# Heavy spraying drone

**Who needs it and why**
- Contractors and large farms spray crops and orchards where tractors can't go or would flatten the crop.
- They need an electric multirotor that sprays a large tankful per flight and travels between fields on a pickup.

**Volume**
- 5,000 aircraft a year.

**Performance**
- Payload: 50 kg, as 50 litres of liquid.
- Full thrust: at least 1.5 times the full take-off weight.
- Hover at full take-off weight: at least 6 minutes on one charge.
- Spray flow: up to 20 litres a minute in total.
- Drops adjustable in flight, from coarse to mist.
- Flies planned lines to within a few centimetres, holds its height over the crop and sees obstacles ahead.

**Size and mass**
- Ready to fly with a dry tank: no more than 60 kg, so that two people can lift it.
- Stowed for transport: within 1.5 x 1.5 m on the ground and 0.9 m high.

**Handling in the field**
- One person stows it and makes it ready, without tools.
- Batteries are 48 V nominal, to suit the customers' chargers. They are changed by hand, without tools.
- The tank can be filled from either side.
- All the spraying equipment comes off without tools, so that the aircraft can do other work.

**Environment**
- Pesticide, fertiliser, dust and rain, and a rinse with a hose every day.
- Batteries are stood in a tub of water to cool between flight and charging.
- Landings on rough tracks and stubble.

The designer's answer:

**What has to be lifted**

I set a mass budget of 46 kg with packs and a dry tank. A tally of the pieces and wiring comes nearer to 52 kg, so I size for 52 + 50 = 102 kg, or 1,000 N.

Six rotors would survive a dead motor, but they need six folding arms inside 1.5 m. For the same disc area they would still be 1.14 m across, and the open aircraft no smaller. I choose four rotors of 1,397 mm, on motors 1,470 mm apart, which leaves 73 mm between discs. The price is that a dead motor brings the aircraft down. The flight computer therefore fences it in. The margin to where people may stand is twice the distance that it would fly on in a fall, speed × √(2 × height / 9.81): 29 m at 10 m/s and 10 m up.

Four discs make 6.1 m². Ideal hover power is 1,000^1.5 / √(2 × 1.2 × 6.13) = 8.2 kW, or about 12 kW from the packs at 69 % overall. I estimate 440 N a rotor at 2,150 rpm, so full thrust is 1,760 N.

With a rotor efficiency of 0.75, hover asks about 16 N m at 1,620 rpm and full thrust about 28 N m. A direct-drive outrunner of 136 x 27 mm gives 18 N m rated and 30 N m peak. It needs no gearbox, but the reserve is thin. Lift passes through a ground steel shaft into two 6004 bearings, whose static rating of about 5 kN is far above 440 N.

Each two-bladed hub rocks 9 degrees on a cross pin, so uneven lift doesn't bend the shaft. At the stop, 9.1 degrees, a tip drops 698 × sin 9.1° = 110 mm from a pin 155 mm above the arm's axis. That leaves about 20 mm over the 50 mm tube, less the blade's own depth. The blades swing on shoulder bolts, so they fold together for transport. They are glass-filled nylon, up to 12 mm thick. One shot that thick would hold voids, so I mould a spar first and a skin over it.

**Packs in the tail, liquid under the middle**

One large pack would weigh about 14 kg. Two packs of 7 kg can each be lifted with one hand. Each has 13 cells of 20 Ah, so the pair holds 2 × 48.1 × 20 = 1,920 Wh. They sit 214 mm behind the centre, and the liquid about 65 mm ahead of it, so their moments nearly cancel when the tank is full.

The packs drop into an open nylon bay, and each plug rests on a socket in the side wall. Weight and the connector's grip alone could let a pack jump out in a hard drop, so a webbing strap on its lid is pressed by hand onto mushroom-head tape on the bay's side. To hold twice the pack's weight, 140 N, the 14 cm² of tape must grip with 10 N/cm², which has to be tested wet and muddy. The cells sit in a welded aluminium can closed with potting, because the tub's water enters the perforated outer shell.

The frame is a floor and a deck of 2 mm 5052 sheet, joined by extruded beams and four die-cast corner sockets. Cast spigots carry the arms' shear into the sheets, so the screws only clamp.

**Arms that fold past each other**

At the fold, 545 mm from the rotor, lift bends the arm with 440 × 0.545 = 240 N m. The tubes are carbon, 50 x 46 mm. At the socket's mouth they see 440 × 712 / 3,480 = 90 MPa. Aluminium tubes of that size would add about 0.7 kg.

If all four arms folded level, front and rear would meet along the flanks. I lean the front fold axes by 28 degrees, which puts the front motors about 190 mm lower, under the rear arms.

A forged 7075 fork and knuckle turn on a 10 mm shoulder bolt. A plain screw collar would hold the joint too, but it is slow and can be left half done. I use a strap with an over-centre lever and a safety catch that snaps through it. An adjuster presses the knuckle on its stop with 600 N at 83 mm, or 50 N m. The rotor's peak reaction is 30 N m, and the weight of a leaning front arm adds about 10.

At 20,000 forks a year, forging gives sound metal in the cheeks. The seats, cheeks, stop and holes are machined.

**A spray module that unlatches**

The tank, pumps, legs and a moulded cradle form one module. Full, it weighs about 58 kg. At full thrust it pulls 58 / 102 × 1,760 = 1,000 N on the platform. Two toggle latches, rated at 1,600 N, each hold about 900 N against rubber rings, which the four feet share. The module's centre lies about 60 mm forward of the latches, and the front and rear feet are 226 mm apart. The front pair can therefore lose 1,000 × (0.5 + 60 / 226) = 765 N, less what the latches take up as they stretch. With 750 N a latch the joint could just open there at full thrust. The rings already give up to 3.3 of their 8 mm, so I don't squeeze them further but order them in harder rubber, for the 900 N. That leaves 135 N at the front and, with half the pull added, loads a latch to at most 1,400 N; both are to be measured. One plug and two quick couplings part the lead and the hoses.

The tank is rotomoulded HDPE with a 3.5 mm wall and a filler on each shoulder. Rotomoulding suits this hollow shape at 5,000 a year. It leaves wide tolerances, so the tank stands on two bars and rubber mounts steady its top. The legs are bent 32 x 1.5 mm tube in 6061.

Diaphragm pumps have valves that clog with powders. I choose peristaltic pumps, where the pinched tube is the only valve and seal. Three rollers leave 3.3 mm for two 2 mm walls, a squeeze of a sixth. I expect 22 ml a turn from two tubes, which is 12 litres a minute at the gear motor's 560 rpm. Its 1.2 N m has to be proved against the tubes.

Fixed nozzles would tie drop size to flow. A spinning disc of 72 mm under each rear motor sets it by speed. At 16,000 rpm the rim runs at 60 m/s, and 1.8 litres a minute takes 0.03 × 60² = 108 W of the motor's 130 W. At 2,600 rpm, 11 litres a minute takes 18 W. Mist and full flow can't be had together.

**Leads, electronics and assembly**

Supply leads and a CAN cable run inside each arm to a potted controller beside the motor. The rear arms also carry the 12 mm spray hose. Rubber bungs hold the bundle at both ends of the arm, so it flexes between them. The flight computer stands on silicone-gel dampers in the nose. It reads two RTK aerials, a forward radar, a terrain radar and a camera. Motor kits, bearings, cells, connectors, latches and sensors are bought.

The spray module is built first, then the centre frame with its stubs. The arms are hinged on and get their guards, atomizers, motors and controllers. Sensors and covers follow, then packs and propellers. In service the propellers, the pump heads and the screw-in suction filter come off from outside.

**Check against the brief**

- Payload 50 kg: to be tested, since lift is only estimated. The tank holds an estimated 50.4 litres to the fillers' lips, so its volume is to be tested too.
- Thrust 1.5 times weight: 1.76 on my estimate, to be tested.
- Hover 6 minutes: 80 % of 1,920 Wh at 12 kW gives 7.7 minutes, to be tested. That draws 250 A from packs rated at 240 A together, so the mass has to come down toward budget, by about 3 kg at least: 102 × (240 / 250)^(2/3) = 99 kg. Where it can be saved is still to be worked out.
- Flow 20 litres a minute: about 24 expected, to be tested.
- Drop size: adjustable by disc speed; the drops are to be measured.
- Line keeping, height and obstacles: sensors fitted, to be tested.
- Mass 60 kg: met, at 46 kg budgeted and about 52 kg tallied.
- Stowed size, 1.5 x 1.5 m and 0.9 m high: met, at about 1.26 x 1.24 m and 0.72 m high.
- Stowing and battery change without tools: met, since clasps, blades and pack straps all work by hand. One person can take the arms in turn, but the effort at each lever is still to be measured. Nothing in the joints holds the folded arms, so a webbing strap with a hand buckle has to go round them on the road; it isn't drawn yet.
- All spraying equipment off without tools: missed. The module unlatches, but the atomizers are screwed to the rear arms and their hoses stay inside. The legs go with the module, so other work needs a module with legs of its own. Each atomizer needs a hand-released mount and a plug in its lead; its hose must run in open clips under the arm, clear of the blades, though it can snag there.
- 48 V: met, at 13 × 3.7 = 48.1 V. Whether the customers' chargers stop at 13 × 4.2 = 54.6 V and fit the plug has to be asked. Filling from either side: met, by a 95 mm opening on each shoulder.
- Chemicals, rinsing and the water tub: the controllers are potted, and the boards in frame, nose and junction case varnished under gaskets; to be tested. The packs aren't ready for the tub: their potting stops level with the board, so live tabs and the plug's solder joints are open to the water. Potting must cover the tabs, for which the can's rim leaves 4 mm, and the joints must be sealed.
- Rough landings: to be tested, but not as drawn. The sump hangs only 42 mm above the ground, where stones and stubble reach it, so it needs longer legs or a guard.

Other weak spots remain. Full thrust on all four rotors draws about 620 A, which the fuses allow only for seconds. The flight computer times it against the fuses' curve and cuts back all four together before then, since a blown fuse drops the aircraft. There is no stop button, so both packs have to be switched off or pulled to isolate the machine. One guarded button on the tail has to open both packs' switches, but only while the rotors stand still, or a fault in it could drop the aircraft; turning rotors must be stopped by radio. How the button reaches both packs' boards, and how they know that the rotors stand still, has to be worked out. The blades' flutter margin is only estimated and needs a spin test.

Six changes aren't in the model yet: the lower mass, the atomizers' hand-released fitting, the stop button, the packs' sealing, the sump's clearance or guard and the road strap. Those for safety must be in before it flies, and the rest before it is sold.

design.py (build123d, millimetres) builds the pieces and their assembly, and ends with product, the parts list, where each made piece names the folder of its shop programs. Its other words: bodies: what moves as one, the first standing still; joins: how the copies of a body hold; joints: a tree, each at 0 in the pose drawn; flexible: thin and springy; stops: copies that meet at the end of a range; cables: drawn only; order: each copy with the way it comes from, and how far; show: about six seconds of the product at work; set: formed after fitting; tube: a soft hose that may be pinched shut; limbs: a latch, tab or flap that bends as part of its piece; carries: the load of its use; yearly: how many are made in a year; spec: the ratings, loads, sizes and flows of such a product; drives: what moves each axis; tools: tool points with their payload; balances: it walks, flies, swims or balances; harnesses: wires and cables with their ends, holds and runs, cut to length. Part 1 of 6:

FILE: design.py
"""Heavy spraying quadcopter: folding arms, two packs in the tail and a 50 litre spray module. The nose points to +y."""

import math
from functools import cache

from build123d import *


def tan(angle):
    return math.tan(math.radians(angle))


def polar(radius, angle):
    return radius * math.cos(math.radians(angle)), radius * math.sin(math.radians(angle))


def four(u, v, about=(0, 0)):
    return [(about[0] + i * u, about[1] + j * v) for i in (-1, 1) for j in (-1, 1)]


def both_u(half):
    """The corners of one half, and their mirror images across the v axis."""
    return [*half, *[(-c[0], *c[1:]) for c in reversed(half) if c[0]]]


def both_v(half):
    return [*half, *[(c[0], -c[1], *c[2:]) for c in reversed(half) if c[1]]]


def rect(u0, u1, v0, v1, radius=0):
    return [(u, v, radius) if radius else (u, v) for u, v in ((u0, v0), (u1, v0), (u1, v1), (u0, v1))]


def centred(width, height, radius=0, about=(0, 0)):
    return rect(about[0] - width / 2, about[0] + width / 2, about[1] - height / 2, about[1] + height / 2, radius)


DRAFT = 1.0  # moulded plastics
DIE_DRAFT = 1.5  # die castings and forgings
WALL = 2.5
COVE, RIB_COVE = WALL / 2, 0.8  # the radius of a moulding's inside corners, between walls and at the roots of ribs
SHUT_OFF = 3  # the lean of an opening's edge, where steel shuts on steel
CLEAR = {3: 3.4, 4: 4.5, 5: 5.5, 6: 6.6, 8: 8.5}  # ISO 273 clearance holes
GROMMETS = {12: (8, 16), 20: (15, 25), 25: (19, 31), 30: (24, 37)}  # by the hole: bore and flange
KNURL = 0.2  # how much a knurl is wider than its hole in plastic
PILOT = {2.9: 2.3, 3.5: 2.8}  # for thread-forming screws

# Arms. Stations run inward from the motor's axis.
MOTOR_XY, ARM_Z, ARM_ANGLE = 735, 540, 48
TUBE_D, TUBE_BORE, TUBE_SEAT, CABLE_WAY = 50, 46, 50.2, 44
SOCKET_STATION, FOLD_STATION = 735, 545
SOCKET_L, SOCKET_W, SOCKET_H, SOCKET_CHAMFER = 135, 88, 96, 14
SOCKET_MOUTH, SOCKET_STOP, SOCKET_CROSS_BOLT, SOCKET_BAND = 23, -38, -27, 46
SOCKET_FOOT_X, SOCKET_AERIAL_X, AERIAL_HOLE = -102, -52, 10
FOOT_BOLTS, SOCKET_WALLS = four(24, 22), (1.6, 2.9)  # the wall at the mouth and at the closed end
SOCKET_BOLTS = [(SOCKET_FOOT_X + x, y) for x, y in FOOT_BOLTS]
SOCKET_SPIGOTS, SOCKET_SPIGOT_D, SOCKET_INSERT = [(SOCKET_FOOT_X, y) for y in (-12, 12)], 12, (7, 7.8)  # the spigots pass the arm's shear to floor and deck; the inserts' hole and head
LIMITER = (5.3, 8, 4)  # a steel sleeve that keeps a bolt's preload off the plastic

# Fold joint, about its pin's station; the open side is +y
FOLD_PIN, FOLD_PIN_D, FOLD_RANGE = (0, 26), 10, 125
FRONT_FOLD_LEAN, FRONT_FOLD_RANGE = 28, 138  # the front arms swing down under the rear ones, and lift presses them onto their stops
STOP_LAND, STOP_FACE, STOP_W, FORK_CHANNEL, FORGE_STOCK = (70, 98), 27.5, 16, 57.2, 1  # the milled faces of the open stop
FORK_MOUTH, FORK_STOP, FORK_START, FORK_END = -92, -38, -34, 100
FORK_HALF, FORK_GAP, FORK_OVER, FORK_MILLED_FROM = 33.5, 60.1, 70, -7
FORK_FLANK = [(FORK_START, FORK_HALF, 3), (-17, FORK_HALF), (-14, 37), (14, 37), (17, FORK_HALF), (78.2, FORK_HALF), (78.2, 47), (87.8, 47), (87.8, FORK_HALF), (FORK_END, FORK_HALF)]
FORK_SECTION = [(45, 37.5), (6, 37.5), (5.2, 45.5, 5), (-5.2, 45.5, 5), (-6, 31.5), (-13, 31, 12), (-31, 13, 12)]
FORK_PLAN = [(-60, -40), (105, -40), (105, 8), (66, 8, 4), (60, 24, 8), (24, 27, 10), (11, 40, 12), (-11, 40, 12), (-22, 29, 6), (-35, 27, 10), (-60, 6)]
KNUCKLE_D, KNUCKLE_START, KNUCKLE_STOP, KNUCKLE_MOUTH, KNUCKLE_OVER = 56, 14, 52, 112, 58
KNUCKLE_BORE, FORK_WAY = 51, 47
KNUCKLE_EAR = [(15, 0), (56, 0), (6, 38, 12), (-11, 38, 9), (-13, 20, 9)]
KNUCKLE_FACE, EAR_BLEND = KNUCKLE_START - 0.5, 20  # each ear runs out into the sleeve's end on this radius, inside the fork
FOLD_BUSH_D, FOLD_BUSH_L = 12, 6
RIVET_D, RIVET_HOLE, RIVET_SEAT = 4.8, 4.9, KNUCKLE_D / 2
FORK_RIVETS, KNUCKLE_RIVETS = (-76, (0, 180)), (62, (-60, -120))  # station, and angles from the top; they clock the joint and back up its glue
NUT_WASHERS = {6: (6.4, 12, 3), 8: (8.4, 16, 3)}  # they bridge the undercut of a shoulder screw's thread
CLASP_X, CLASP_W, CLASP_SLOT, CLASP_TONGUE, CLASP_PIN_D, CLASP_EYE = 83, 28, 10, 9.7, 5, 5.1
STRAP_PIN, CATCH_PIN, LEVER_PIN = (0, -40), (0, 40), (24, 37)
STRAP_RANGE, STRAP_OPEN, STRAP_DRAWN, LEVER_RANGE, LEVER_OPEN = 192, 150, -0.05, 120, 70  # the strap springs while the hook passes centre
STRAP_SEAT, STRAP_SPOT_FACE, ADJUSTER = 28.5, 34.6, (6, 12)  # the adjuster is set to press the knuckle on its stop with 600 N, which is 50 N m
STRAP_PROFILE = [(-5.5, -45.5, 5), (9, -45.5, 12), (35, -18, 26), (35, 18, 26), (29.5, 33, 8), (29.5, 42.5, 5), (18.5, 42.5, 5), (18.5, 29, 6), (STRAP_SEAT, 14, 16), (STRAP_SEAT, -15, 18), (10, -34.5, 6), (-5.5, -34.5, 5)]
LEVER_TAIL = (24, 28)  # its underside and top
LEVER_PROFILE = [(29.5, 31.5, 5), (29.5, 46, 6), (16, 50, 20), (-16, 50, 22), (-35, LEVER_TAIL[1], 5), (-49, LEVER_TAIL[1], 1.5), (-49, LEVER_TAIL[0], 1.5), (-31, LEVER_TAIL[0], 6), (-19, 34.2, 10), (0.4, 34.2, 0.8), (-1.6, 43, 3), (12, 43, 4), (18.5, 31.5, 5)]
LEVER_PANEL, LEVER_WINDOW = [(9, 48), (6, 51.5, 3), (-16.7, 51.5, 23.5), (-27, 39.6, 1.5), (-23, 38), (-14, 48)], rect(-6, 6, -41, -31, 2.5)
LEVER_HOOK = [(-6.8, 30), (-2.65, 37, 4), (-2.31, 44, 3.2), (7, 44, 3.2), (7, 30)]  # milled; a ramp draws the strap, and the face behind it lies past centre
LEVER_WEB = 46.5
SAFETY_SEAT, SAFETY_T, SAFETY_W, SAFETY_ROOT, SAFETY_PRESSED, SAFETY_SCREWS = 35, 2, 20, 6.5, 6, [(-5, 0), (5, 0)]
SAFETY_TAB = [(-SAFETY_SEAT, -6), (-SAFETY_SEAT, 5, 3), (-38.7, 16, 4), (-38.7, 22), (-41, 22, 1), (-41, 16, 4), (-SAFETY_SEAT - SAFETY_T, 4.4, 3), (-SAFETY_SEAT - SAFETY_T, -6, 1)]
SAFETY_BARB = [(-38.8, 20), (-38.8, 34, 0.6), (-40, 34, 0.6), (-42.6, 29), (-42.6, LEVER_TAIL[1] + 0.1), (-40.8, LEVER_TAIL[1] + 0.1), (-40.8, 20)]
STRAP_SLOT, STRAP_NECK, LEVER_SLOT_END = (14, -26), 27, -14

# Motor mount, controller case and end guard, about the motor's axis
MOUNT_MOUTH, MOUNT_START, MOUNT_STOP, MOUNT_STEP, MOUNT_END = -235, -205, -160, -52, 52
MOUNT_DECK, MOUNT_TOP, MOUNT_BOTTOM, MOUNT_WALL = 33, 58, -42, 2
MOUNT_ROWS = [(MOUNT_START, 31, -29.5, 17), (-156, 31, -30, 17), (MOUNT_STEP, 36, MOUNT_BOTTOM, 10), (MOUNT_END, 36, MOUNT_BOTTOM, 10)]  # x, half width, bottom, chamfer
MOUNT_CROSS_BOLT, MOUNT_CROSS_FACE = (-180, 0), 30
MOTOR_BOLTS, MOTOR_BOLT_FACE, MOTOR_LUGS = [(-26, 47), (26, 47)], 35.5, 33
CASE_SCREWS = both_v([(-190, 36), (-96, 39)])
STALK_SCREWS, STALK_LEAD_HOLE = four(19, 18), 12
HOSE_HOLE, GROMMET_HOLE = (-38, 0), 20
GUARD_SCREWS, LAMP_HOLE = [(0, -31), (0, 31)], 8
SIDE_PLUG, SIDE_PLUG_HOLE, SIDE_PLUG_D = (-110, 2), 12, 20
GUARD_W, GUARD_H, GUARD_DEPTH, GUARD_RECESS, LAMP_SLOT = 82, 115, 40, 30, (8, 42)
CASE_H, CASE_FIN_H, CASE_FINS = 24, 8, range(-24, 25, 8)
CASE_CAP, CASE_CAP_X, CASE_CAP_H = centred(22, 54, 6), -190, 13
ESC_BOARD, ESC_X, ESC_Z = (146, 55), -128.5, 19.5
ESC_SCREWS = both_v([(-19, 23), (58.5, 23)])
ESC_COLUMNS, ESC_SWITCH_ROWS, ESC_PAD_ROWS = (-1, 21, 43), (14.3, -10.3), (17.5, -10.5)  # the three half bridges, their high and low sides, and the pads behind these
THERMAL_PAD, THERMAL_GAP, ESC_POTTING = (centred(65, 14, 2), 1), 0.8, 3
BOARD_T = 1.6

# Rotor motor: 136 x 27 stator, 36 slots, 42 magnets
BASE_D, BASE_T, BEARING_TUBE_D, BEARING_SEATS = 136, 3, 50, (-4, 32)
BEARING, BEARING_SEAT = (20, 42, 12), 42.03  # 6004, set in retaining compound
STATOR_D, STATOR_BORE, STATOR_H, STATOR_Z, SLOTS, POLES = 136, 90, 27, 14, 36, 42
PHASE_X, PHASE_PITCH, PHASE_END = 33, 8, -20
BELL_D, BELL_Z, BELL_H, BELL_HUB, BELL_VENTS = 150, 68, 47, 34, 30
RIM_CUT, BELL_RIM = 0.4, 5
MAGNET_SEAT, MAGNET_TOP, AIR_GAP = 146, 31, 0.5
SHAFT_HEAD, SHAFT_PRESS, SHAFT_L, SHAFT_THREAD, SHAFT_BORE = (26, 3), 20.03, 60.7, 16, (15, 38)
RETAINER, SPACER = (26, 3), (20.4, 25, BEARING_SEATS[1] - BEARING_SEATS[0] - BEARING[2])

# Hub and blades
YOKE_L, YOKE_FOOT, YOKE_OVER, YOKE_GAP, YOKE_BRIDGE = 38, 6, 50, 36.3, 21.5
TEETER_BUSH, TEETER_BUFFER = (10, 8.5, 15), (centred(YOKE_L, 26, 2), 3)  # the bush's outside, length and flange
TEETER_STOP, BUFFER_BED = 24.3, 27  # a ledge on each side of the buffer stops the hub before a blade can reach the arm
YOKE_SCREWS = four(10, 31)
TEETER_Z, TEETER_PIN_D, TEETER_RANGE = 40, 8, 9
YOKE_PROFILE = both_u([(38, 0, 1), (38, YOKE_FOOT, 2), (YOKE_OVER / 2, YOKE_FOOT, 1), (YOKE_OVER / 2, 53), (YOKE_GAP / 2, 53), (YOKE_GAP / 2, TEETER_STOP, 0.5), (BUFFER_BED / 2, TEETER_STOP, 0.5), (BUFFER_BED / 2, YOKE_BRIDGE, 0.5)])
YOKE_VOID = rect(-19.5, 19.5, YOKE_FOOT, YOKE_BRIDGE - 4, 3)
YOKE_CHEEK = both_u([(21, -1), (21, 21), (9, 51, 10)])
HUB_W, HUB_H, HUB_GAP, HUB_BLOCK, BLADE_PIVOT, BLADE_PIN_D = 34, 25, 14.7, 22, 45, 10
HUB_HOLES, HUB_HOLE_D, BLADE_WASHER, DISC_SPRING = four(14, 8), 7, (10.2, 32, 1), (10.2, 20, 0.5, 0.9)  # the spring is 1.15 high when free and 0.7 when fitted
HUB_END = BLADE_PIVOT + HUB_W / 2
HUB_PROFILE = both_u([(HUB_END + 0.5, -HUB_H / 2), (HUB_END + 0.5, -HUB_GAP / 2), (HUB_BLOCK, -HUB_GAP / 2, 6.5), (HUB_BLOCK, HUB_GAP / 2, 6.5), (HUB_END + 0.5, HUB_GAP / 2), (HUB_END + 0.5, HUB_H / 2)])
HUB_PLAN = centred(2 * HUB_END, HUB_W, 16)
PROP_D, PROP_PITCH, ROOT_D, ROOT_T, BLADE_BUSH_D = 1397, 380, 40, 12, 14
BLADE_L, BLADE_RANGE, BLADE_EDGE = PROP_D / 2 - BLADE_PIVOT, 95, 0.8
BLADE_CAMBER, BLADE_SET = 0.035, 3.7  # the set is the angle added to the pitch
# x, leading edge, trailing edge, thickness, share of the full twist
BLADE_ROWS = [(9, 16.5, -16.5, 11.2, 0), (26, 19, -19, 11.6, 0), (50, 21, -23, 12, 0.3), (85, 27, -45, 12, 0.7), (125, 36, -74, 12, 0.9), (170, 40, -82, 11.5, 1), (205, 40, -80, 11, 1), (240, 39, -76, 10.5, 1), (285, 37, -71, 9.8, 1), (330, 35, -66, 9, 1), (380, 32.5, -60.5, 8.1, 1), (430, 30, -55, 7.2, 1), (480, 27, -49.5, 6.2, 1), (530, 24, -44, 5.2, 1), (570, 21.5, -39.5, 4.2, 1), (610, 18, -35, 3.2, 1), (BLADE_L, 9, -30, 2, 1)]
SPAR_END, SPAR_FROM, SPAR_SHARE = 480, 0.5, 0.4  # the spar lies where a section has half its depth or more, and takes this share of it
SPAR_EYE, SPAR_DISC, SPAR_PIPS = 20, (33, 5.6), [(170, 14), (330, 14), (460, 11)]

# Atomizer, under the mount; the lower half leans outward from the knee
STALK_KNEE, STALK_LEAN, STALK_FLANGE = -136, 12, (48, 46, 4)
STALK_ROWS = [(0, 41), (-58, 40), (-72, 37), (STALK_KNEE - 6, 35.6)]  # level, diameter
SPIGOT_D, SPIGOT_L, BOOT_BORE, BOOT_D, BOOT_L = 27.9, 16, 28, 38, 38
NOZZLE_D, NOZZLE_L, NOZZLE_SCREWS = 48, 86, [(0, -18), (0, 18)]
SPIN_MOTOR, SPIN_MOTOR_SCREWS, SPIN_SHAFT_D, SPIN_FLAT = (28, 40), [(0, -9.5), (0, 9.5)], 5, 2
NOZZLE_CAP_T, INLET_Z, INLET_X, INLET_D, ELBOW_X, ELBOW_TOP = 3, -9, -26, 8, -33, 30
DISC_D, DISC_Z, DISC_HUB, DISC_TEETH, DISC_RIBS = 72, -23, 6, 48, 16

# Centre frame
PLATE_T, FRAME_X, FRAME_Y = 2, 185, 118
FLOOR_Z, DECK_Z = ARM_Z - SOCKET_H / 2 - PLATE_T, ARM_Z + SOCKET_H / 2
FLOOR_TOP, DECK_TOP = FLOOR_Z + PLATE_T, DECK_Z + PLATE_T
BEAM_WEB, BEAM_FLANGE, BEAM_DEPTH, BEAM_SCREW_IN = 2, 4.5, 15, 9.5
BEAM_PROFILE = both_v([(0, SOCKET_H / 2, 1), (BEAM_DEPTH, SOCKET_H / 2, 0.5), (BEAM_DEPTH, SOCKET_H / 2 - BEAM_FLANGE, 1), (BEAM_WEB, SOCKET_H / 2 - BEAM_FLANGE, 2)])
SIDE_BEAM_L, SIDE_BEAM_SCREWS = 116, (-50, 0, 50)
CROSS_BEAM_L, CROSS_BEAM_SCREWS = 238, (-111, -45, 45, 111)
BEAM_FACE_SCREWS, BEAM_WINDOW = four(60.5, 30), 25  # bay and nose tray hang on these
DECK_HATCH = centred(164, 180, 15)
FLOOR_HOSE_HOLE, FLOOR_PACK_HOLE, FLOOR_SPRAY_HOLE, FLOOR_HOLE_D = (84, -70), (118, 0), (24, 84), 30
POWER_BOARD, POWER_SCREWS, STANDOFF_H = (150, 100), four(69, 44), 10
FOOT_FLANGE, FOOT_D = (60, 56, 4), 32
FOOT_PAD, FOOT_PAD_SHUT = (20, 30, 8), 4.7  # rings, cradle and frame give together; the rubber's hardness is chosen to keep about 900 N on each latch

# Toggle latches, which hold the spray module under the platform
TOGGLE_LATCH_L = 110  # length shut, from the lever's tail to the bail's end
TOGGLE_LATCH_W = 36  # width over the bail
TOGGLE_LATCH_T = 2  # sheet thickness
TOGGLE_LATCH_XB = 40  # bail's outer end, from the lever's pivot
TOGGLE_LATCH_BAIL_T = 4  # bail's section, across; the wire's diameter
TOGGLE_LATCH_BAIL_H = 4  # bail's section, upright; the same as BAIL_T for a wire
TOGGLE_LATCH_ZP = 12.4  # lever's pivot above the base's back
TOGGLE_LATCH_ZB = 9.2  # middle of the bail above the base's back
TOGGLE_LATCH_RP = 9.8  # lever's height above its pivot
TOGGLE_LATCH_E = 10  # bail's pivot behind the lever's pivot
TOGGLE_LATCH_PIN = 5  # rivet diameter
TOGGLE_LATCH_BL = 62  # base's tail, from the lever's pivot
TOGGLE_LATCH_HX = [-15, -54]  # screw holes, from the lever's pivot
TOGGLE_LATCH_HOLE = 5.5  # screw hole
TOGGLE_LATCH_LOCK = 7  # hole in the base's tongue, for the safety clip
R_CLIP = (1.6, 36, 8)  # wire, length and the pin that it suits
TOGGLE_CATCH_PLATE_W = 36  # width
TOGGLE_CATCH_PLATE_T = 2  # sheet thickness
TOGGLE_CATCH_PLATE_LONG = 22.15  # length over all
TOGGLE_CATCH_PLATE_HOOK = 19  # hook's width; goes inside the bail
TOGGLE_CATCH_PLATE_ZB = 9.2  # middle of the bail above the back
TOGGLE_CATCH_PLATE_BAR = 4  # wire that the hook takes
TOGGLE_CATCH_PLATE_HX = 13  # screw holes behind the bearing line
TOGGLE_CATCH_PLATE_PITCH = 22  # between the two screw holes
TOGGLE_CATCH_PLATE_HOLE = 5.5  # screw hole
LATCH_PIVOT, LATCH_T = -49, TOGGLE_LATCH_T  # from the side beam's middle
LATCH_SCREWS, KEEPER_SCREWS = [(0, LATCH_PIVOT - x) for x in TOGGLE_LATCH_HX], both_u([(TOGGLE_CATCH_PLATE_PITCH / 2, -TOGGLE_CATCH_PLATE_HX)])
KEEPER_Z = ARM_Z + LATCH_PIVOT - TOGGLE_LATCH_XB + TOGGLE_LATCH_BAIL_T

# Covers, handles and nose
COVER_ROWS = [(0, 92, -116, 90, 115), (16, 91, -115, 89, 114.6), (46, 76, -82, 74, 113.8), (60, 58, 0, 58, 113.4)]  # level, then half width and y at the tail and at the front
COVER_RECESS = both_u([(50, -78, 8), (38, -14, 8)])
RECESS_UNDERSIDE = both_u([(52.5, -84, 9), (39.2, -12.6, 9)])  # it runs on into the tail's wall
COVER_WALL, COVER_SCREWS, CLINCH_HOLE = 2, four(97, 62), 4.2
GASKET_T, GASKET_SHUT, GASKET_W = 1.5, 1, 5  # closed-cell foam under the covers and the junction's lid
NOSE_START, NOSE_END = 115.5, 330
NOSE_ROWS = [(0, 92, NOSE_START, 68, NOSE_END), (16, 91, NOSE_START + 0.4, 66, 327), (46, 76, NOSE_START + 1.2, 56, 262), (62, 60, NOSE_START + 1.6, 54, 176)]
NOSE_SCREWS = both_u([(93, 150), (76.5, 300)])
TRAY_PLAN, TRAY_H = both_u([(91, FRAME_Y, 6), (68, NOSE_END, 16)]), 98
FLIGHT_BOARD, FLIGHT_Y, FLIGHT_DAMPER, FLIGHT_SCREWS, FLIGHT_CASE_H = (90, 80), 205, 10, four(40, 35), 9
RADAR, RADAR_Z, RADAR_SCREWS = (96, 50, 28), -66, [(-32, 0), (32, 0)]
CAMERA, CAMERA_Z, CAMERA_SCREWS = (40, 26, 20), -22, [(-14, 0), (14, 0)]
RADIO, RADIO_AT, RADIO_SCREWS = (44, 24, 12), (36, 142), [(-15, 0), (15, 0)]
GROUND_RADAR_Y, SENSOR_HOLE = 290, 12
HANDLE_X, HANDLE_W, HANDLE_SCREWS = 125, 30, four(20, 81)
HANDLE_BOLTS = both_u([(HANDLE_X + x, y) for x, y in HANDLE_SCREWS])
HANDLE_SIDE = [(-98, 0), (100, 0), (66, 76, 18), (-88, 76, 16)]
HANDLE_GRIP = [(-68, -1), (66, -1), (48, 52, 12), (-62, 52, 12)]
AERIAL_SCREWS, AERIAL_FOOT, AERIAL_POST_H, AERIAL_D, AERIAL_H = [(0, -23), (0, 23)], 4, 14, 30, 40

# Battery bay
BAY_HALF, BAY_BACK, BAY_PANEL, BAY_WALL = 143, -318, -309, 3.5
BAY_LOW, BAY_GUSSET, BAY_WAIST, BAY_TOP = 480, 444, 550, 588
BAY_PLAN = both_u([(44, BAY_PANEL, 5), (52, BAY_BACK, 5), (BAY_HALF, BAY_BACK, 18), (BAY_HALF, -149, 6), (116, -FRAME_Y, 6)])
BAY_SIDE = [(-110, BAY_LOW), (-147, BAY_LOW), (-150, BAY_GUSSET, 4), (-166, BAY_GUSSET, 8), (-280, BAY_LOW, 40), (-340, BAY_LOW), (-340, BAY_TOP), (-262, BAY_TOP, 6), (-258, BAY_WAIST + 2, 6), (-170, BAY_WAIST + 2, 6), (-166, BAY_TOP, 6), (-110, BAY_TOP)]
BAY_SOCKET_FACE, BAY_SOCKET_SCREWS = BAY_HALF - BAY_WALL, four(24, 14, (0, -28))
RATING_PLATE, RATING_AT, RATING_SCREWS = (56, 84, 0.8), (90, 534), four(23, 37)

# Packs, about the middle of the foot; the plug is on the +x face
PACK_X, PACK_Y, PACK_Z = 60.5, -214, 328
PACK_T, PACK_W, PACK_R, PACK_SHEET, PACK_SEAM = 109, 174, 7, 1, 32
PACK_BOTTOM, SHELL_BOTTOM, SHELL_TOP, PACK_TOP, PACK_SPIGOT, PACK_END_WALL = 3, 12, 283, 300, 16, 3.2
PACK_SCREW_Y, PACK_SCREW_IN, PACK_PILOT_L = 48, 9, 11
PACK_SCREWS = [(y, z) for y in (-PACK_SCREW_Y, PACK_SCREW_Y) for z in (SHELL_BOTTOM + PACK_SCREW_IN, SHELL_TOP - PACK_SCREW_IN)]
VENT, VENT_PITCH, VENT_START = (3, 10), 18, 40
WIDE_VENTS, NARROW_VENTS, PANEL_VENTS = (-68, -60, -52, -44, -36, -22, -8, 0, 8, 22, 36, 44, 52, 60, 68), (-34, -22, -14, -6, 2, 10, 22), range(-64, 65, 8)
BUMPER_L, BUMPER_T = 30, 3
WEAR_STRIP, WEAR_STRIP_AT = (centred(30, 24, 3), 1.5), (0, 267)
PACK_STRAP_W, PACK_TAPE, PACK_TAPE_Z = 28, (centred(50, 28, 2), 1), 193  # the strap is pressed onto its tape by hand, and keeps the pack on its socket
PACK_STRAP = [(54.4, 298), (54.5, 284.5, 3), (63.5, 283.5, 4), (78.5, 266.5, 6), (83.6, 226), (83.6, 158), (85.6, 158), (85.6, 226), (80.4, 267.4, 8), (64.5, 285.4, 6), (56.5, 286.3, 1), (56.4, 298)]
PACK_STRAP_SCREWS, PACK_STRAP_FACE, PACK_LID_FACE = [(-9, 292), (9, 292)], 56.45, 51.08  # the seats of the screws' heads and nuts
PLUG_W, PLUG_T, PLUG_BOTTOM, PLUG_TOP, PLUG_WINDOW, PLUG_SCREWS = 76, 22, 226, 282, rect(-26, 26, 256, 276, 3), four(32, 14, (0, 248))
SOCKET_BODY_H, PACK_BLADES, PACK_BLADE, CONTACT_FLOAT = 54, (-16, 16), (2, 18), 0.8  # the contacts float further than the pack can in its guides
CELL, CELLS, CELL_Z, TAB_Y, BMS_Z, BMS_BOARD = (7.6, 160, 205), 13, 32.5, 62, 250, (100, 150)
CELL_TAB, TAB_SLOT, CELL_PLACES = (0.4, 18), (1, 19.5), [(k - CELLS // 2) * CELL[0] for k in range(CELLS)]
TAB_X = (TAB_SLOT[0] - CELL_TAB[0]) / 2  # a tab lies against one wall of its slot
CAN_ROOM, CAN_T, CAN_BEND, CAN_FOOT, CAN_TOP = (CELLS * CELL[0] + 2.8, CELL[1] + 1.6), 0.5, 0.5, SHELL_BOTTOM + PACK_SPIGOT, 255.6  # it keeps the cooling water from the cells
CELL_SIDE_PAD, CELL_EDGE_PAD, CELL_FOOT_PAD = (centred(200, 150, 4), 2), (centred(99, CELL[2], 1), 1), (centred(100, 160, 4), CELL_Z - CAN_FOOT - CAN_T)
HEAT_BRIDGE, HEAT_BRIDGE_L, HEAT_BRIDGE_AT = [(0, 0), (42, 0), (42, -3), (2, -3), (2, -10), (0, -10)], 70, (-16.5, -15)  # from under the switches to the can
PACK_GRIP_X, PACK_GRIP_SCREWS, KEYPAD_X, KEYPAD = 8, [(0, -64), (0, 64)], 38, (16, 72)

# Legs and cradle; both are symmetric about MODULE_Y
MODULE_Y, LEG_D, LEG_WALL, LEG_BEND = 45, 32, 1.5, 70
LEG_Z, ARCH_X, ARCH_Z, SKID_X = 437, 226, 145, 246
LEG_SHOULDER, LEG_TOE_IN, LEG_END, LEG_BOLTS = (197, 215), 20, 134, (90, 120)
LEG_KNEE, SKID_START, ARCH_HALF = 393, 185, 95
CRADLE_TOP, CRADLE_LOW, CRADLE_WALL = 462, 410, 3
CRADLE_QUARTER = [(205, 169, 6), (158, 186, 6), (146, 157, 10)]
CRADLE_OPENING, KEEPER_RECESS, KEEPER_WALL = (256, 266, 24), 23, LIMITER[2]
CRADLE_RIB, RAIL_RIBS = 2.4, (21, 68)
KEEPER_WEB_X, WEB_REACH = 183.5, 22.5  # the web that carries a keeper's wall on to the legs, and its distance from them at its ends
SADDLES = [(52, -30, 30), (79.5, -28, 40), (109.5, -26.5, 29.6), (130.5, -30, 34.4)]  # station along the leg, and reach inward and outward
SADDLE_TIE = [(126, 118), (134.6, 121.2), (147, 161)]  # from the opening's wall past the saddles' inner ends
BAR_L, BAR_WING, CLAMP_Y, CLAMP_SCREW, CLAMP_W, CLAMP_GAP = 110, 34, 40, 27, 20, 0.4

# Tank, 50 litres
TANK_WALL, TANK_EDGE, TANK_HALF, TANK_TOP, TANK_BOTTOM, TANK_BACK, SUMP_BOTTOM = 3.5, 14, 352, 404, 168, -58, 42
TANK_FACE = both_u([(252, TANK_BOTTOM, 40), (TANK_HALF, 238, 30), (TANK_HALF, 352, 25), (268, TANK_TOP, 40)])
TANK_PLAN = both_u([(92, TANK_BACK, 12), (112, -84, 24), (238, -118, 50), (400, -74), (400, 130), (250, 240, 50)])
SUMP_TOP, SUMP_FOOT = (118, 150), (82, 30)  # half width and front, at the tank's floor and at the foot
NECK_AT, NECK_LEAN, NECK_D, NECK_L, FILLER_D = (297.5, 35, 449), 16, 110, 121, 100
MELT_COVE, COLLAR_SPIGOT = 2, 2.5  # the least radius that the melt leaves inside a neck's lip, and the collar's depth in it
CAP_D, CAP_H, CAP_BORE = 122, 20, 112
COLLAR_D, COLLAR_BORE, COLLAR_H, CAP_GASKET, CAP_GASKET_SHUT = 104, 95, 9, (94, 104, 3), 2
BAYONETS, CAP_LUG = [Plane(Rot(0, 0, angle) * Plane.YZ.location) for angle in range(0, 360, 90)], rect(-4, 4, -8, -5)
COLLAR_LUG = [(13, COLLAR_H), (13, 7.6), (5.4, 5.6), (4.2, 6), (-4.4, 6), (-4.4, 3), (-7.4, 3), (-7.6, COLLAR_H)]  # ramp, detent, seat and stop
CAP_TURN, CORD_EYE, CAP_VENTS, VENT_VALVE_D, VENT_STEM_D = 25, 54.3, four(4, 4), 20, 3
OPEN_CAP_AT, OPEN_CAP_LEAN, CORD_D = (-360, 35, 228), 57, 1.5
STRAINER_SEAT, STRAINER_DEPTH = 6.4, 45
TANK_HANGERS, PROBE_AT, PROBE_SCREWS, PROBE_HOLE = four(155, 42, (0, MODULE_Y)), (0, 0), [(-22, 0), (22, 0)], 22
INSERT_HOLE, LEG_INSERT_HOLE, INSERT_FLANGE, LEG_INSERT_FLANGE, PROBE_GROOVE = 10, 9, 1, 1.5, 2.4
TANK_MOUNT = 15  # the tank stands on its bars; rubber mounts steady its top and take up the scatter of its moulding
HANGER_FOOT = TANK_TOP + INSERT_FLANGE + TANK_MOUNT
OUTLET_Z, OUTLET_HOLE, OUTLET_RING, OUTLET_FLANGE = 78, 32, 11, (44, 3)
FILTER_THREAD, FILTER_GROOVE = 24, 1.5
BRACE_Z, BRACE_SCREWS, BRACE_T = 290, [(-56, 3), (56, 3)], 2
BRACE_OUTLINE = both_u([(30, -15, 10), (78, -4, 3), (78, 13, 3)])
JUNCTION_Z, JUNCTION, JUNCTION_EARS = 352, (104, 68, 30), [(-60, 0), (60, 0)]
SPRAY_BOARD, SPRAY_SCREWS, SPRAY_BOARD_Z, JUNCTION_SCREWS = (80, 56), four(35, 23), 17, four(47.5, 29.5)
JUNCTION_NOTCHES, NOTCH_DEPTH = [(-15, -1), (15, -1), (0, 1), (22, 1)], 12  # x, and the lower or upper wall
NOTCH_GROMMETS = [5, 5, 6, 3.6]  # their bores
JUNCTION_APRON = [(15, -48, 1.5), (15, -42), (24, -42, 1.5), (24, -JUNCTION[1] / 2)]  # the lid's stepped hood over the pumps' leads

# Pumps, about the top of the head; the tank lies toward +y
PUMP_X, PUMP_Y, PUMP_Z = 46, -104, 175
TRACK_R, HEAD_WALL, HEAD_H, HEAD_MOUTH, HEAD_END = 35, 3, 58, 38.5, -50
HEAD_SILL, HEAD_SILL_HALF = HEAD_WALL + 4 - HEAD_H, 34.6
HEAD_WINDOW = both_u([(HEAD_SILL_HALF, HEAD_SILL, 2), (HEAD_SILL_HALF + (1 - HEAD_SILL) * tan(SHUT_OFF), 1)])
HEAD_SCREWS = [(-31, 30), (31, 30), (0, -37.5)]
PUMP_FLANGE, PUMP_FLANGE_SCREWS = (41, 45), four(34, 17, (0, -27))
PUMP_MOTOR, PUMP_MOTOR_Z, PUMP_MOTOR_SCREWS, PUMP_SHAFT_D, PUMP_FLAT = (42, 62), 16, [polar(15, a) for a in (90, 210, 330)], 8, 3
PUMP_GLAND = 30
HOSE_D, HOSE_BORE, BARB_L, BARB_BORE = 14, 10, 14, 7
TUBE_R, TUBE_LEVELS, PORT_Y = TRACK_R - HOSE_D / 2, (-16, -38), (-46, -43)
PORTS = [(x, z) for x in (-TUBE_R, TUBE_R) for z in TUBE_LEVELS]
CARRIER_D, CARRIER_T, CARRIER_TOP, CARRIER_LOW = 58, 3, -2, -52
ROTOR_BEARING, ROLLER_BUSH = (10, 19, 5), (7, 10)  # 6800 under the carrier; outside and length of the two bushes in each roller
ROTOR_FOOT, ROTOR_SEAT = HEAD_WALL - HEAD_H - ROTOR_BEARING[2], ROTOR_BEARING[1] + 0.15  # the bearing is bonded in its moulded seat
ROLLER_D, ROLLER_L, ROLLER_PIN_D, ROLLERS = 16, 43.4, 5, [polar(23.7, a) for a in (90, 210, 330)]  # they squeeze the tube's two walls by a sixth
MANIFOLD_Y, MANIFOLD_HALF, MANIFOLD_D, MANIFOLD_BARBS, MANIFOLD_STEM = -90, 64, 18, (18, 50), 16
STEM_LEAD_IN = (2.5, 18)  # length and angle of the cone that opens the O-ring, to ISO 3601-2
COLLECTOR_Y, COLLECTOR_D, COLLECTOR_TOP = -96, 16, 22

# The arms as they stand: name, side, end, direction of the blades from +x, lean of the hub
ARMS = [("rear left", -1, -1, 29, -8.7), ("rear right", 1, -1, 45.5, 5.5), ("front left", -1, 1, 96.5, 5.5), ("front right", 1, 1, 104, 2.5)]
FRONT_STOW = 173  # how much further a front rotor is turned for folding

# Where the wiring meets the boards
BUS = ["+12V", "CAN_H", "CAN_L", "GND"]  # the pin order of DroneCAN
ARM_BUS, SPRAY_BUS = ["CAN_H", "CAN_L", "GND"], ["+48V_S", None, "CAN_H", "GND", None, "CAN_L"]
KEYPAD_BUS = ["LED1", "LED2", "LED3", "LED4", "LED5", "KEY", "+3V3", "GND"]
LEAD_HOLE = 7.2  # for 25 mm2
BULLET_D, BULLET_HOLE, BULLET_H = 6, 7.1, 8
STUD_PINS, STUD_HOLE = [(2.54 * (i - 1.5), 2.54 * (j - 1.5)) for i in range(4) for j in range(4)], 1.5
SPRAY_ROW, PUMP_SOCKETS, SOCKET_PEG = 8, (-15, 14), (1.7, 3)  # Micro-Fit: the peg's distance from the middle, and its hole
STUDS = [(46, 10), (46, -10), (64, -25), (48, -38), (64, 25), (48, 38)]  # on the right: plus and minus of the pack, the rear arm and the front arm
STUD_BLOCK, LUG_T = (11, 6), 2
ARM_SOCKETS, PACK_SOCKET_AT, FLIGHT_SOCKET_AT, SPRAY_SOCKET_AT = {-1: (34, -24), 1: (34, 24)}, (31, 0), (-16, 26), (0, 41)
FLIGHT_ROW = 30
SENSOR_SOCKETS = {"left aerial": ("J2", (-25, -FLIGHT_ROW)), "right aerial": ("J3", (25, -FLIGHT_ROW)), "forward radar": ("J4", (-20, FLIGHT_ROW)), "camera": ("J5", (20, FLIGHT_ROW)), "terrain radar": ("J6", (0, FLIGHT_ROW)), "radio": ("J7", (13.5, -FLIGHT_ROW))}
ESC_SUPPLY, ESC_PHASES = [(-17.7, -5.5), (-17.7, 5.5)], [(x, 2) for x in ESC_COLUMNS]
ESC_SOCKETS, ESC_WELLS = {"J3": (-17.7, 14.8), "J4": (-17.7, -14.8), "J5": (65.5, 13.5)}, {"J3": (9, 7), "J4": (8, 7), "J5": (12, 11)}
BUNG_D, BUNG_T, BUNG_HOLES = 47.5, 6, [((0, 11), 13.5), ((0, -11), 12)]  # for the arm's bundle and the hose
TIP_BUNG = -201
DELIVERY_D, FEED_D, CLIP_T, CLIP_REACH, FEED_CLIP = 12, 19, 1.6, 8, (-162, 486)
UNION_REACH = (30, 22)  # of the quick coupling, under and over its clip
PACK_LEADS_X, KEYPAD_SOCKET_AT, PACK_BUS_AT, PACK_REGULATOR_AT = 3, (24, 0), (34, 0), (31, 14)


# ---------------------------------------------------------------- sketches and common features

SIDE, REAR = Plane.YZ, Plane.XZ  # sketches in (y, z) that face +x, and in (x, z) that face -y
CUT, KEEP = Mode.SUBTRACT, Mode.INTERSECT


def at_x(x):
    return SIDE.offset(x)


def at_y(y):
    return REAR.offset(-y)


def at_z(z):
    return Plane.XY.offset(z)


def corner_arcs(corners):
    """For each corner (u, v) or (u, v, radius): where its rounding starts, its middle, its end and its centre."""
    arcs = []
    for before, corner, after in zip([corners[-1], *corners[:-1]], corners, [*corners[1:], corners[0]]):
        p = Vector(*corner[:2])
        if len(corner) < 3 or not corner[2]:
            arcs.append((p, None, p, None))
            continue
        a, b = (Vector(*before[:2]) - p).normalized(), (Vector(*after[:2]) - p).normalized()
        half, radius, inward = math.acos(a.dot(b)) / 2, corner[2], (a + b).normalized()
        centre = p + inward * (radius / math.sin(half))
        arcs.append((p + a * (radius / math.tan(half)), centre - inward * radius, p + b * (radius / math.tan(half)), centre))
    return arcs


def inset(corners, by):
    """The same outline, a wall's thickness further in."""
    points = [Vector(*c[:2]) for c in corners]
    sense = math.copysign(1, sum(a.cross(b).Z for a, b in zip(points, points[1:] + points[:1])))
    moved = []
    for before, p, after, corner in zip(points[-1:] + points[:-1], points, points[1:] + points[:1], corners):
        a, b = (p - before).normalized(), (after - p).normalized()
        q = p + Vector(-a.Y - b.Y, a.X + b.X) * (sense * by / (1 + a.dot(b)))
        moved.append((q.X, q.Y, *[max(r - by * math.copysign(1, a.cross(b).Z * sense), 0.5) for r in corner[2:]]))
    return moved


def outline(corners, plane=Plane.XY):
    """A closed sketch through corners (u, v) or (u, v, radius)."""
    arcs = corner_arcs(corners)
    with BuildSketch(plane) as sketch:
        with BuildLine():
            for (start, middle, end, _), following in zip(arcs, arcs[1:] + arcs[:1]):
                if middle is not None:
                    ThreePointArc(start, middle, end)
                if (following[0] - end).length > 1e-6:
                    Line(end, following[0])
        make_face()
    return sketch.sketch


def pad(corners, start, end, draft=0, plane=Plane.XY, mode=Mode.ADD):
    """Extrudes an outline from one level of the plane to another; with draft it narrows toward the end."""
    sketch = outline(corners, plane.offset(start))
    if draft:
        loft([sketch, outline(inset(corners, abs(end - start) * tan(draft)), plane.offset(end))], ruled=True, mode=mode)
    else:
        extrude(sketch, end - start, dir=plane.z_dir, mode=mode)


def pocket(corners, start, end, draft=0, plane=Plane.XY):
    pad(corners, start, end, draft, plane, CUT)


def bosses(centres, diameter, start, end, draft=0, plane=Plane.XY, mode=Mode.ADD):
    """Round bosses that have their diameter at the start and narrow toward the end."""
    length, standing = abs(end - start), (Align.CENTER, Align.CENTER, Align.MIN)
    with Locations(*[plane.location * Pos(u, v, start) * Rot(180 * (end < start), 0, 17) for u, v in centres]):
        if draft:
            Cone(diameter / 2, diameter / 2 - length * tan(draft), length, align=standing, mode=mode)
        else:
            Cylinder(diameter / 2, length, align=standing, mode=mode)


def holes(centres, diameter, start, end, draft=0, plane=Plane.XY):
    bosses(centres, diameter, start, end, draft, plane, CUT)


def turned(profile, plane=Plane.XY, centre=(0, 0), mode=Mode.ADD):
    """Revolves a profile of (radius, level) corners about the plane's normal."""
    place = plane.location * Pos(*centre) * Rot(0, 0, 17)
    revolve(outline(profile, Plane(place * Plane.XZ.location)), Axis(place.position, plane.z_dir), mode=mode)


def cove(part, where=lambda middle: True, radius=COVE):
    """Rounds the sharp inside corners of the piece so far, or those whose middle lies somewhere."""
    beside, corners = {}, []
    for face in part.faces():
        for edge in face.edges():
            middle = edge @ 0.5
            if edge in beside and where(middle) and beside[edge].normal_at(middle).cross(face.normal_at(middle)).dot(edge % 0.5) > 0.4:
                corners.append(edge)
            beside[edge] = face
    fillet(corners, radius)


MIDDLE = [(0, 0)]


@cache
def sleeve(bore, outside, length):
    with BuildPart() as part:
        with BuildSketch():
            Circle(outside / 2)
            Circle(bore / 2, mode=CUT)
        extrude(amount=length)
    return part.part


# ---------------------------------------------------------------- arms


def octagon(width, height, chamfer_by):
    side = width / 2 - (height / 2 - chamfer_by) * tan(DIE_DRAFT)
    return both_u([(width / 2 - chamfer_by, -height / 2, 4), (side, chamfer_by - height / 2, 4), (width / 2, 0), (side, height / 2 - chamfer_by, 4), (width / 2 - chamfer_by, height / 2, 4)])


def tube_seat(mouth, stop):
    """The bored seat of an arm tube, with its lead-in."""
    way, r = math.copysign(1, stop - mouth), TUBE_SEAT / 2
    turned([(0, mouth), (r + 0.5, mouth), (r, mouth + way * 0.5), (r, stop), (0, stop)], SIDE, mode=CUT)


def cored_seat(mouth, stop):
    """The same seat as cast, and the cable way through its shoulder."""
    way, r = math.copysign(1, stop - mouth), TUBE_SEAT / 2
    turned([(0, mouth), (r - 0.25, mouth), (r - 1, stop - way * 0.4), (CABLE_WAY / 2, stop - way * 0.4), (CABLE_WAY / 2 - 0.3, stop + way * 9), (0, stop + way * 9)], SIDE, mode=CUT)


@cache
def socket_casting():
    w, h, c, (thin, thick) = SOCKET_W, SOCKET_H, SOCKET_CHAMFER, SOCKET_WALLS
    with BuildPart() as part:
        loft([outline(octagon(w, h, c), at_x(-SOCKET_L)), outline(octagon(w, h, c), at_x(-16)), outline(octagon(w - 8, h - 10, c + 4), at_x(0))], ruled=True)
        for side in (-1, 1):
            pad(centred(16, 60, 3, (SOCKET_CROSS_BOLT, 0)), side * 42, side * SOCKET_BAND, 8, REAR)
            for z in (-24, -8, 8, 24):
                pad(rect(-104, -42, z - 2, z + 2, 1.5), side * 42, side * 45.5, 8, REAR)
                pad(rect(-15, -4, z - 1.8, z + 1.8, 1.2), side * 39.5, side * 44, 6, REAR)
        pad(octagon(w - 8, h - 10, c + 4), 0, 2, 8, SIDE)
        pocket(inset(octagon(w - 8, h - 10, c + 4), 2.6), 2, 0, 8, SIDE)
        loft([outline(octagon(w - 2 * thin, h - 2 * thin, c - 0.9), at_x(-SOCKET_L)), outline(octagon(w - 2 * thick, h - 2 * thick, c - 1.6), at_x(-17)), outline(octagon(w - 12.4, h - 14.4, c + 2), at_x(-3))], ruled=True, mode=CUT)
        turned([(0, SOCKET_STOP - 4), (27.8, SOCKET_STOP - 4, 1), (28.8, -2), (35, -2), (35, 3.5, 2), (30, 6, 2), (29, SOCKET_MOUTH, 1), (0, SOCKET_MOUTH)], SIDE)
        for side in (-1, 1):
            loft([outline(centred(t, top - 26, 0, (0, side * (top + 26) / 2)), at_x(x)) for x, t, top in ((SOCKET_STOP, 2.2, 46), (-16, 3.2, 46), (-2, 3.8, 41.5))], ruled=True)
        for _, y in AERIAL_SCREWS:  # ribs that take the aerial's screws
            loft([outline(rect(y - half, y + half, low, top), at_x(x)) for x, half, low, top in ((SOCKET_AERIAL_X - 4, 2.6, 43, 47), (-16, 3.2, 42.4, 47), (-9, 3.3, 42.3, 44.5))], ruled=True)
        for side in (-1, 1):
            bosses(SOCKET_SPIGOTS, SOCKET_SPIGOT_D, side * h / 2, side * (h / 2 + PLATE_T - 0.2), DIE_DRAFT)
        cored_seat(SOCKET_MOUTH, SOCKET_STOP)
    return part.part


@cache
def make_corner_socket():
    with BuildPart() as part:
        add(socket_casting())
        tube_seat(SOCKET_MOUTH, SOCKET_STOP)
        holes(SOCKET_BOLTS, SOCKET_INSERT[0], -SOCKET_H, SOCKET_H)
        for side in (-1, 1):
            holes(SOCKET_BOLTS, SOCKET_INSERT[1], side * SOCKET_H / 2, side * (SOCKET_H / 2 - 0.5), 45)
        holes([(SOCKET_AERIAL_X, 0)], AERIAL_HOLE, 35, SOCKET_H)
        holes([(SOCKET_AERIAL_X, y) for _, y in AERIAL_SCREWS], 3, 40, SOCKET_H)
        holes([(SOCKET_CROSS_BOLT, 0)], CLEAR[5], -SOCKET_W, SOCKET_W, plane=REAR)
    return part.part


def rivet_seats(rivets, lean=0):
    station, angles = rivets
    return [Rot(angle + lean, 0, 0) * Pos(station, 0, RIVET_SEAT) for angle in angles]


def rivet_holes(seats):
    for seat in seats:
        holes(MIDDLE, RIVET_HOLE, 1, -7, plane=Plane(seat))


def carbon_tube(start, end, bolt, rivets):
    with BuildPart() as part:
        bosses(MIDDLE, TUBE_D, start, end, plane=SIDE)
        holes(MIDDLE, TUBE_BORE, start, end, plane=SIDE)
        holes([(bolt, 0)], CLEAR[5], -TUBE_D, TUBE_D, plane=REAR)
        rivet_holes(rivets)
    return part.part


@cache
def make_stub_tube(lean=0):
    fold = SOCKET_STATION - FOLD_STATION
    return carbon_tube(SOCKET_STOP, fold + FORK_STOP, SOCKET_CROSS_BOLT, [Pos(fold, 0, 0) * seat for seat in rivet_seats(FORK_RIVETS, lean)])


@cache
def make_arm_tube(lean=0):
    return carbon_tube(KNUCKLE_STOP, FOLD_STATION + MOUNT_STOP, FOLD_STATION + MOUNT_CROSS_BOLT[0], rivet_seats(KNUCKLE_RIVETS, lean))


def drafted_end(station, way):
    """Draft on the end of a forging whose metal lies this way along x."""
    for side in (-1, 1):
        split(bisect_by=Plane((station, 0, 0), z_dir=(way, side * tan(2), 0)))


def fork_channel():
    """The room for the knuckle."""
    radius = FORK_CHANNEL / 2
    lip = radius + 45 * tan(1.2)
    with BuildPart() as part:
        with BuildSketch(at_x(FORK_START)):
            with BuildLine():
                ThreePointArc((0, radius), (-radius, 0), (0, -radius))
                Polyline((0, -radius), (45, -lip), (45, lip), (0, radius))
            make_face()
        extrude(amount=170)
        split(bisect_by=Plane((FORK_START + 5, 0, 0), z_dir=(1, tan(DIE_DRAFT), 0)))
        pocket(rect(*STOP_LAND, -7, 7, 2), radius + 0.5, STOP_FACE - FORGE_STOCK, 10, REAR)
    return part.part

@cache
def fork_forging():
    with BuildPart() as part:
        for reach in (-42, 42):
            pad(both_v(FORK_FLANK), 0, reach, DIE_DRAFT, REAR)
        for side, reach in ((-1, -11), (-1, 30), (1, -11), (1, 30)):  # the cheeks run out onto the sleeve
            pad(centred(30, 5.5, 0, (FORK_START - 7, side * 29.5)), 0, -reach, DIE_DRAFT, REAR)
        pad(both_v(FORK_SECTION), -62, 110, plane=SIDE, mode=KEEP)
        pad(FORK_PLAN, -50, 50, mode=KEEP)
        end = FORK_MOUTH - 2 * FORGE_STOCK
        turned([(0, end - 1), (27.6, end - 1), (28.2, -60), (30, -57), (30, -44), (31.5, FORK_START), (25, FORK_START + 2), (0, FORK_START + 2)], SIDE)
        pad(centred(24, 13, 3, (CLASP_X, 0)), 30, SAFETY_SEAT, 7, REAR)
        add(fork_channel(), mode=CUT)
        drafted_end(end, 1)
    return part.part


@cache
def make_fold_fork():
    with BuildPart() as part:
        add(fork_forging())
        holes(MIDDLE, 70, FORK_MOUTH, FORK_MOUTH - 5, plane=SIDE)
        holes(MIDDLE, FORK_WAY, FORK_MOUTH, FORK_STOP + 11, plane=SIDE)
        pocket(rect(STOP_LAND[0] - STOP_W / 2, 130, -STOP_W / 2, STOP_W / 2, STOP_W / 2), STOP_FACE, 20, plane=REAR)
        tube_seat(FORK_MOUTH, FORK_STOP)
        pocket(rect(-22, 70, -FORK_GAP / 2, FORK_GAP / 2, 6.5), 1, -50, plane=REAR)
        for side in (-1, 1):
            pocket(centred(60, 6, 0, (0, side * (FORK_OVER / 2 + 3))), -FORK_MILLED_FROM, -50, plane=REAR)
        holes([FOLD_PIN], FOLD_PIN_D, -50, 50)
        rivet_holes(rivet_seats(FORK_RIVETS))
        holes([(CLASP_X + x, z) for x, z in SAFETY_SCREWS], 3, SAFETY_SEAT, STOP_FACE, plane=REAR)
        holes([STRAP_PIN, CATCH_PIN], CLASP_PIN_D, CLASP_X - 10, CLASP_X + 10, plane=SIDE)
    return part.part


def knuckle_ears(plan, reach=-40):
    for side in (-1, 1):
        pad(centred(110, 8.6, 0, (20, side * 26.6)), 0, reach, DIE_DRAFT, REAR)
    pad(plan, -40, 40, mode=KEEP)


def ear_blend():
    """The plan of the fillet between an ear's edge and the sleeve's drafted end."""
    (heel, _), (x, y, _), reach = KNUCKLE_EAR[0], KNUCKLE_EAR[-1], 0.6 * EAR_BLEND
    slope = (heel - x) / y
    root = (heel - KNUCKLE_FACE) / (slope - tan(2))
    return [(KNUCKLE_FACE + reach * tan(2), -reach), (heel - slope * root, root, EAR_BLEND), (heel - slope * reach, reach), (heel, reach), (heel, -reach)]


@cache
def knuckle_forging():
    with BuildPart() as part:
        knuckle_ears(KNUCKLE_EAR)
        r, end = KNUCKLE_D / 2, KNUCKLE_MOUTH + 2 * FORGE_STOCK
        with BuildPart():
            turned([(0, KNUCKLE_START - 1), (r, KNUCKLE_START - 1), (r, FORK_END + 3), (r + 2.5, FORK_END + 4.5, 1), (r + 2.5, FORK_END + 6.5, 1), (r + 1, FORK_END + 8, 1), (r + 2.5, FORK_END + 9.5, 1), (r + 2.5, end + 1), (0, end + 1)], SIDE)
            drafted_end(KNUCKLE_FACE, 1)
            drafted_end(end, -1)
        for reach in (-40, 40):
            with BuildPart():
                knuckle_ears(ear_blend(), reach)
                bosses(MIDDLE, KNUCKLE_D, -KNUCKLE_STOP, KNUCKLE_STOP, plane=SIDE, mode=KEEP)
    return part.part


@cache
def make_fold_knuckle():
    with BuildPart() as part:
        add(knuckle_forging())
        holes(MIDDLE, 70, KNUCKLE_MOUTH, KNUCKLE_MOUTH + 5, plane=SIDE)
        holes(MIDDLE, KNUCKLE_BORE, KNUCKLE_START - 30, KNUCKLE_STOP - 4, plane=SIDE)
        holes(MIDDLE, CABLE_WAY, KNUCKLE_STOP - 5, KNUCKLE_STOP + 1, plane=SIDE)
        tube_seat(KNUCKLE_MOUTH, KNUCKLE_STOP)
        for side in (-1, 1):
            pocket(centred(90, 6, 0, (20, side * (KNUCKLE_OVER / 2 + 3))), 1, -50, plane=REAR)
            pocket(rect(STOP_LAND[0] - 1, STOP_LAND[1] + 1, -20, 20), side * STOP_FACE, side * 40, plane=REAR)
        holes([FOLD_PIN], FOLD_BUSH_D, -50, 50)
        rivet_holes(rivet_seats(KNUCKLE_RIVETS))
    return part.part


def clasp_forging(profile):
    with BuildPart() as part:
        for side in (-1, 1):
            pad(profile, 0, side * CLASP_W / 2, DIE_DRAFT, SIDE)
    return part.part


@cache
def make_clasp_strap():
    with BuildPart() as part:
        add(clasp_forging(STRAP_PROFILE))
        pocket(rect(-CLASP_SLOT / 2, CLASP_SLOT / 2, -20, STRAP_SLOT[0], 4.5), -60, STRAP_SLOT[1])
        for side in (-1, 1):
            pocket(centred(20, 60, 0, (side * (CLASP_TONGUE / 2 + 10), 25)), STRAP_NECK, 50)
        holes(MIDDLE, 13, STRAP_SPOT_FACE, 40, plane=Plane.ZX)
        holes(MIDDLE, ADJUSTER[0], STOP_FACE, 40, plane=Plane.ZX)
        holes([STRAP_PIN], CLASP_EYE, -20, 20, plane=SIDE)
        holes([LEVER_PIN], CLASP_PIN_D, -20, 20, plane=SIDE)
    return part.part


@cache
def make_safety_catch():
    """Its barb snaps through the lever's window; a thumb on the tab frees it."""
    with BuildPart() as part:
        for side in (-1, 1):
            pad(SAFETY_TAB, 0, side * SAFETY_W / 2, 0.6, SIDE)
            pad(SAFETY_BARB, 0, side * 3.3, 0.6, SIDE)
        holes(SAFETY_SCREWS, CLEAR[3], SAFETY_SEAT - 1, SAFETY_SEAT + SAFETY_T + 1, plane=REAR)
    return part.part


def lever_forging():
    with BuildPart() as part:
        add(clasp_forging(LEVER_PROFILE))
        for side in (-1, 1):
            pad(LEVER_PANEL, 0, side * (CLASP_W / 2 - 5), DIE_DRAFT, SIDE)
    return part.part


@cache
def make_clasp_lever():
    with BuildPart() as part:
        add(lever_forging())
        pocket(rect(-CLASP_SLOT / 2, CLASP_SLOT / 2, LEVER_SLOT_END, 50, 4.5), 25, LEVER_WEB)
        pocket(LEVER_WINDOW, LEVER_TAIL[0], 35)
        pocket(LEVER_HOOK, -20, 20, plane=SIDE)
        holes([LEVER_PIN], CLASP_EYE, -20, 20, plane=SIDE)
    return part.part


def mount_section(x, half, bottom, chamfer_by, wall=0, top=MOUNT_DECK):
    width = lambda z: half - wall + (z - MOUNT_DECK) * tan(DRAFT)
    knee = bottom + chamfer_by + 0.4 * wall
    return outline(both_u([(width(knee) - chamfer_by + 0.6 * wall, bottom + wall, 6 - wall), (width(knee), knee, 6 - wall), (width(top), top)]), at_x(x))


@cache
def mount_casting():
    half = MOUNT_ROWS[-1][1]
    with BuildPart() as part:
        loft([mount_section(*row) for row in MOUNT_ROWS], ruled=True)
        rise = MOUNT_TOP - MOUNT_DECK
        loft([outline(rect(MOUNT_STEP + k, MOUNT_END, k - half, half - k), at_z(z)) for z, k in ((MOUNT_DECK, 0), (MOUNT_TOP, rise * tan(DRAFT)))], ruled=True)
        for x, y in CASE_SCREWS:
            pad(centred(11, 14, 5, (x, y - math.copysign(2, y))), MOUNT_DECK, MOUNT_DECK - 7, 3)
        rows = [*MOUNT_ROWS[1:-1], (MOUNT_END, *MOUNT_ROWS[-1][1:])]
        room = loft([mount_section(*row, MOUNT_WALL, MOUNT_TOP + 1) for row in rows], ruled=True, mode=Mode.PRIVATE)
        for x, way in ((MOUNT_END - 3.5, -1), (MOUNT_ROWS[1][0] + 0.1, 1)):
            room = split(room, Plane((x, 0, MOUNT_TOP + 1), z_dir=(way, 0, tan(DRAFT))), mode=Mode.PRIVATE)
        with BuildPart(mode=CUT):
            add(room)
            for centre in four(MOTOR_BOLTS[1][0], MOTOR_LUGS + 5.1):  # pads for the motor's lugs
                pocket(centred(14, 10, 1, centre), MOUNT_TOP, MOUNT_BOTTOM, -DRAFT)
        pocket(rect(MOUNT_START + MOUNT_WALL, -150, -27.8, 27.8, 3), MOUNT_DECK, 10, DIE_DRAFT)
        turned([(0, MOUNT_MOUTH), (27.8, MOUNT_MOUTH, 1), (28.6, MOUNT_START + 1), (28.6, MOUNT_STOP + 4), (24, MOUNT_STOP + 4.5), (0, MOUNT_STOP + 4.5)], SIDE)
        bosses(STALK_SCREWS, 10, MOUNT_BOTTOM + 1, MOUNT_BOTTOM + 7, 3)
        cored_seat(MOUNT_MOUTH, MOUNT_STOP)
        holes(MIDDLE, STALK_LEAD_HOLE + 0.3, MOUNT_BOTTOM + 4, MOUNT_BOTTOM, 2)
        holes([HOSE_HOLE], GROMMET_HOLE + 0.3, MOUNT_BOTTOM + 4, MOUNT_BOTTOM, 2)
    return part.part


@cache
def make_motor_mount():
    with BuildPart() as part:
        add(mount_casting())
        tube_seat(MOUNT_MOUTH, MOUNT_STOP)
        holes([MOUNT_CROSS_BOLT], CLEAR[5], -40, 40, plane=REAR)
        holes(MOTOR_BOLTS, CLEAR[6], -40, 40, plane=REAR)
        for side in (-1, 1):
            holes([MOUNT_CROSS_BOLT], 12, side * MOUNT_CROSS_FACE, side * 40, plane=REAR)
            holes(MOTOR_BOLTS, 12, side * MOTOR_BOLT_FACE, side * 40, plane=REAR)
        holes(CASE_SCREWS, 4, MOUNT_DECK, MOUNT_DECK - 8)
        holes(STALK_SCREWS, 4, MOUNT_BOTTOM, MOUNT_BOTTOM + 8)
        holes(GUARD_SCREWS, 4, MOUNT_END, MOUNT_END - 8, plane=SIDE)
        holes(MIDDLE, LAMP_HOLE, MOUNT_END, MOUNT_END - 8, plane=SIDE)
        holes([SIDE_PLUG], SIDE_PLUG_HOLE, -40, 40, plane=REAR)
    return part.part
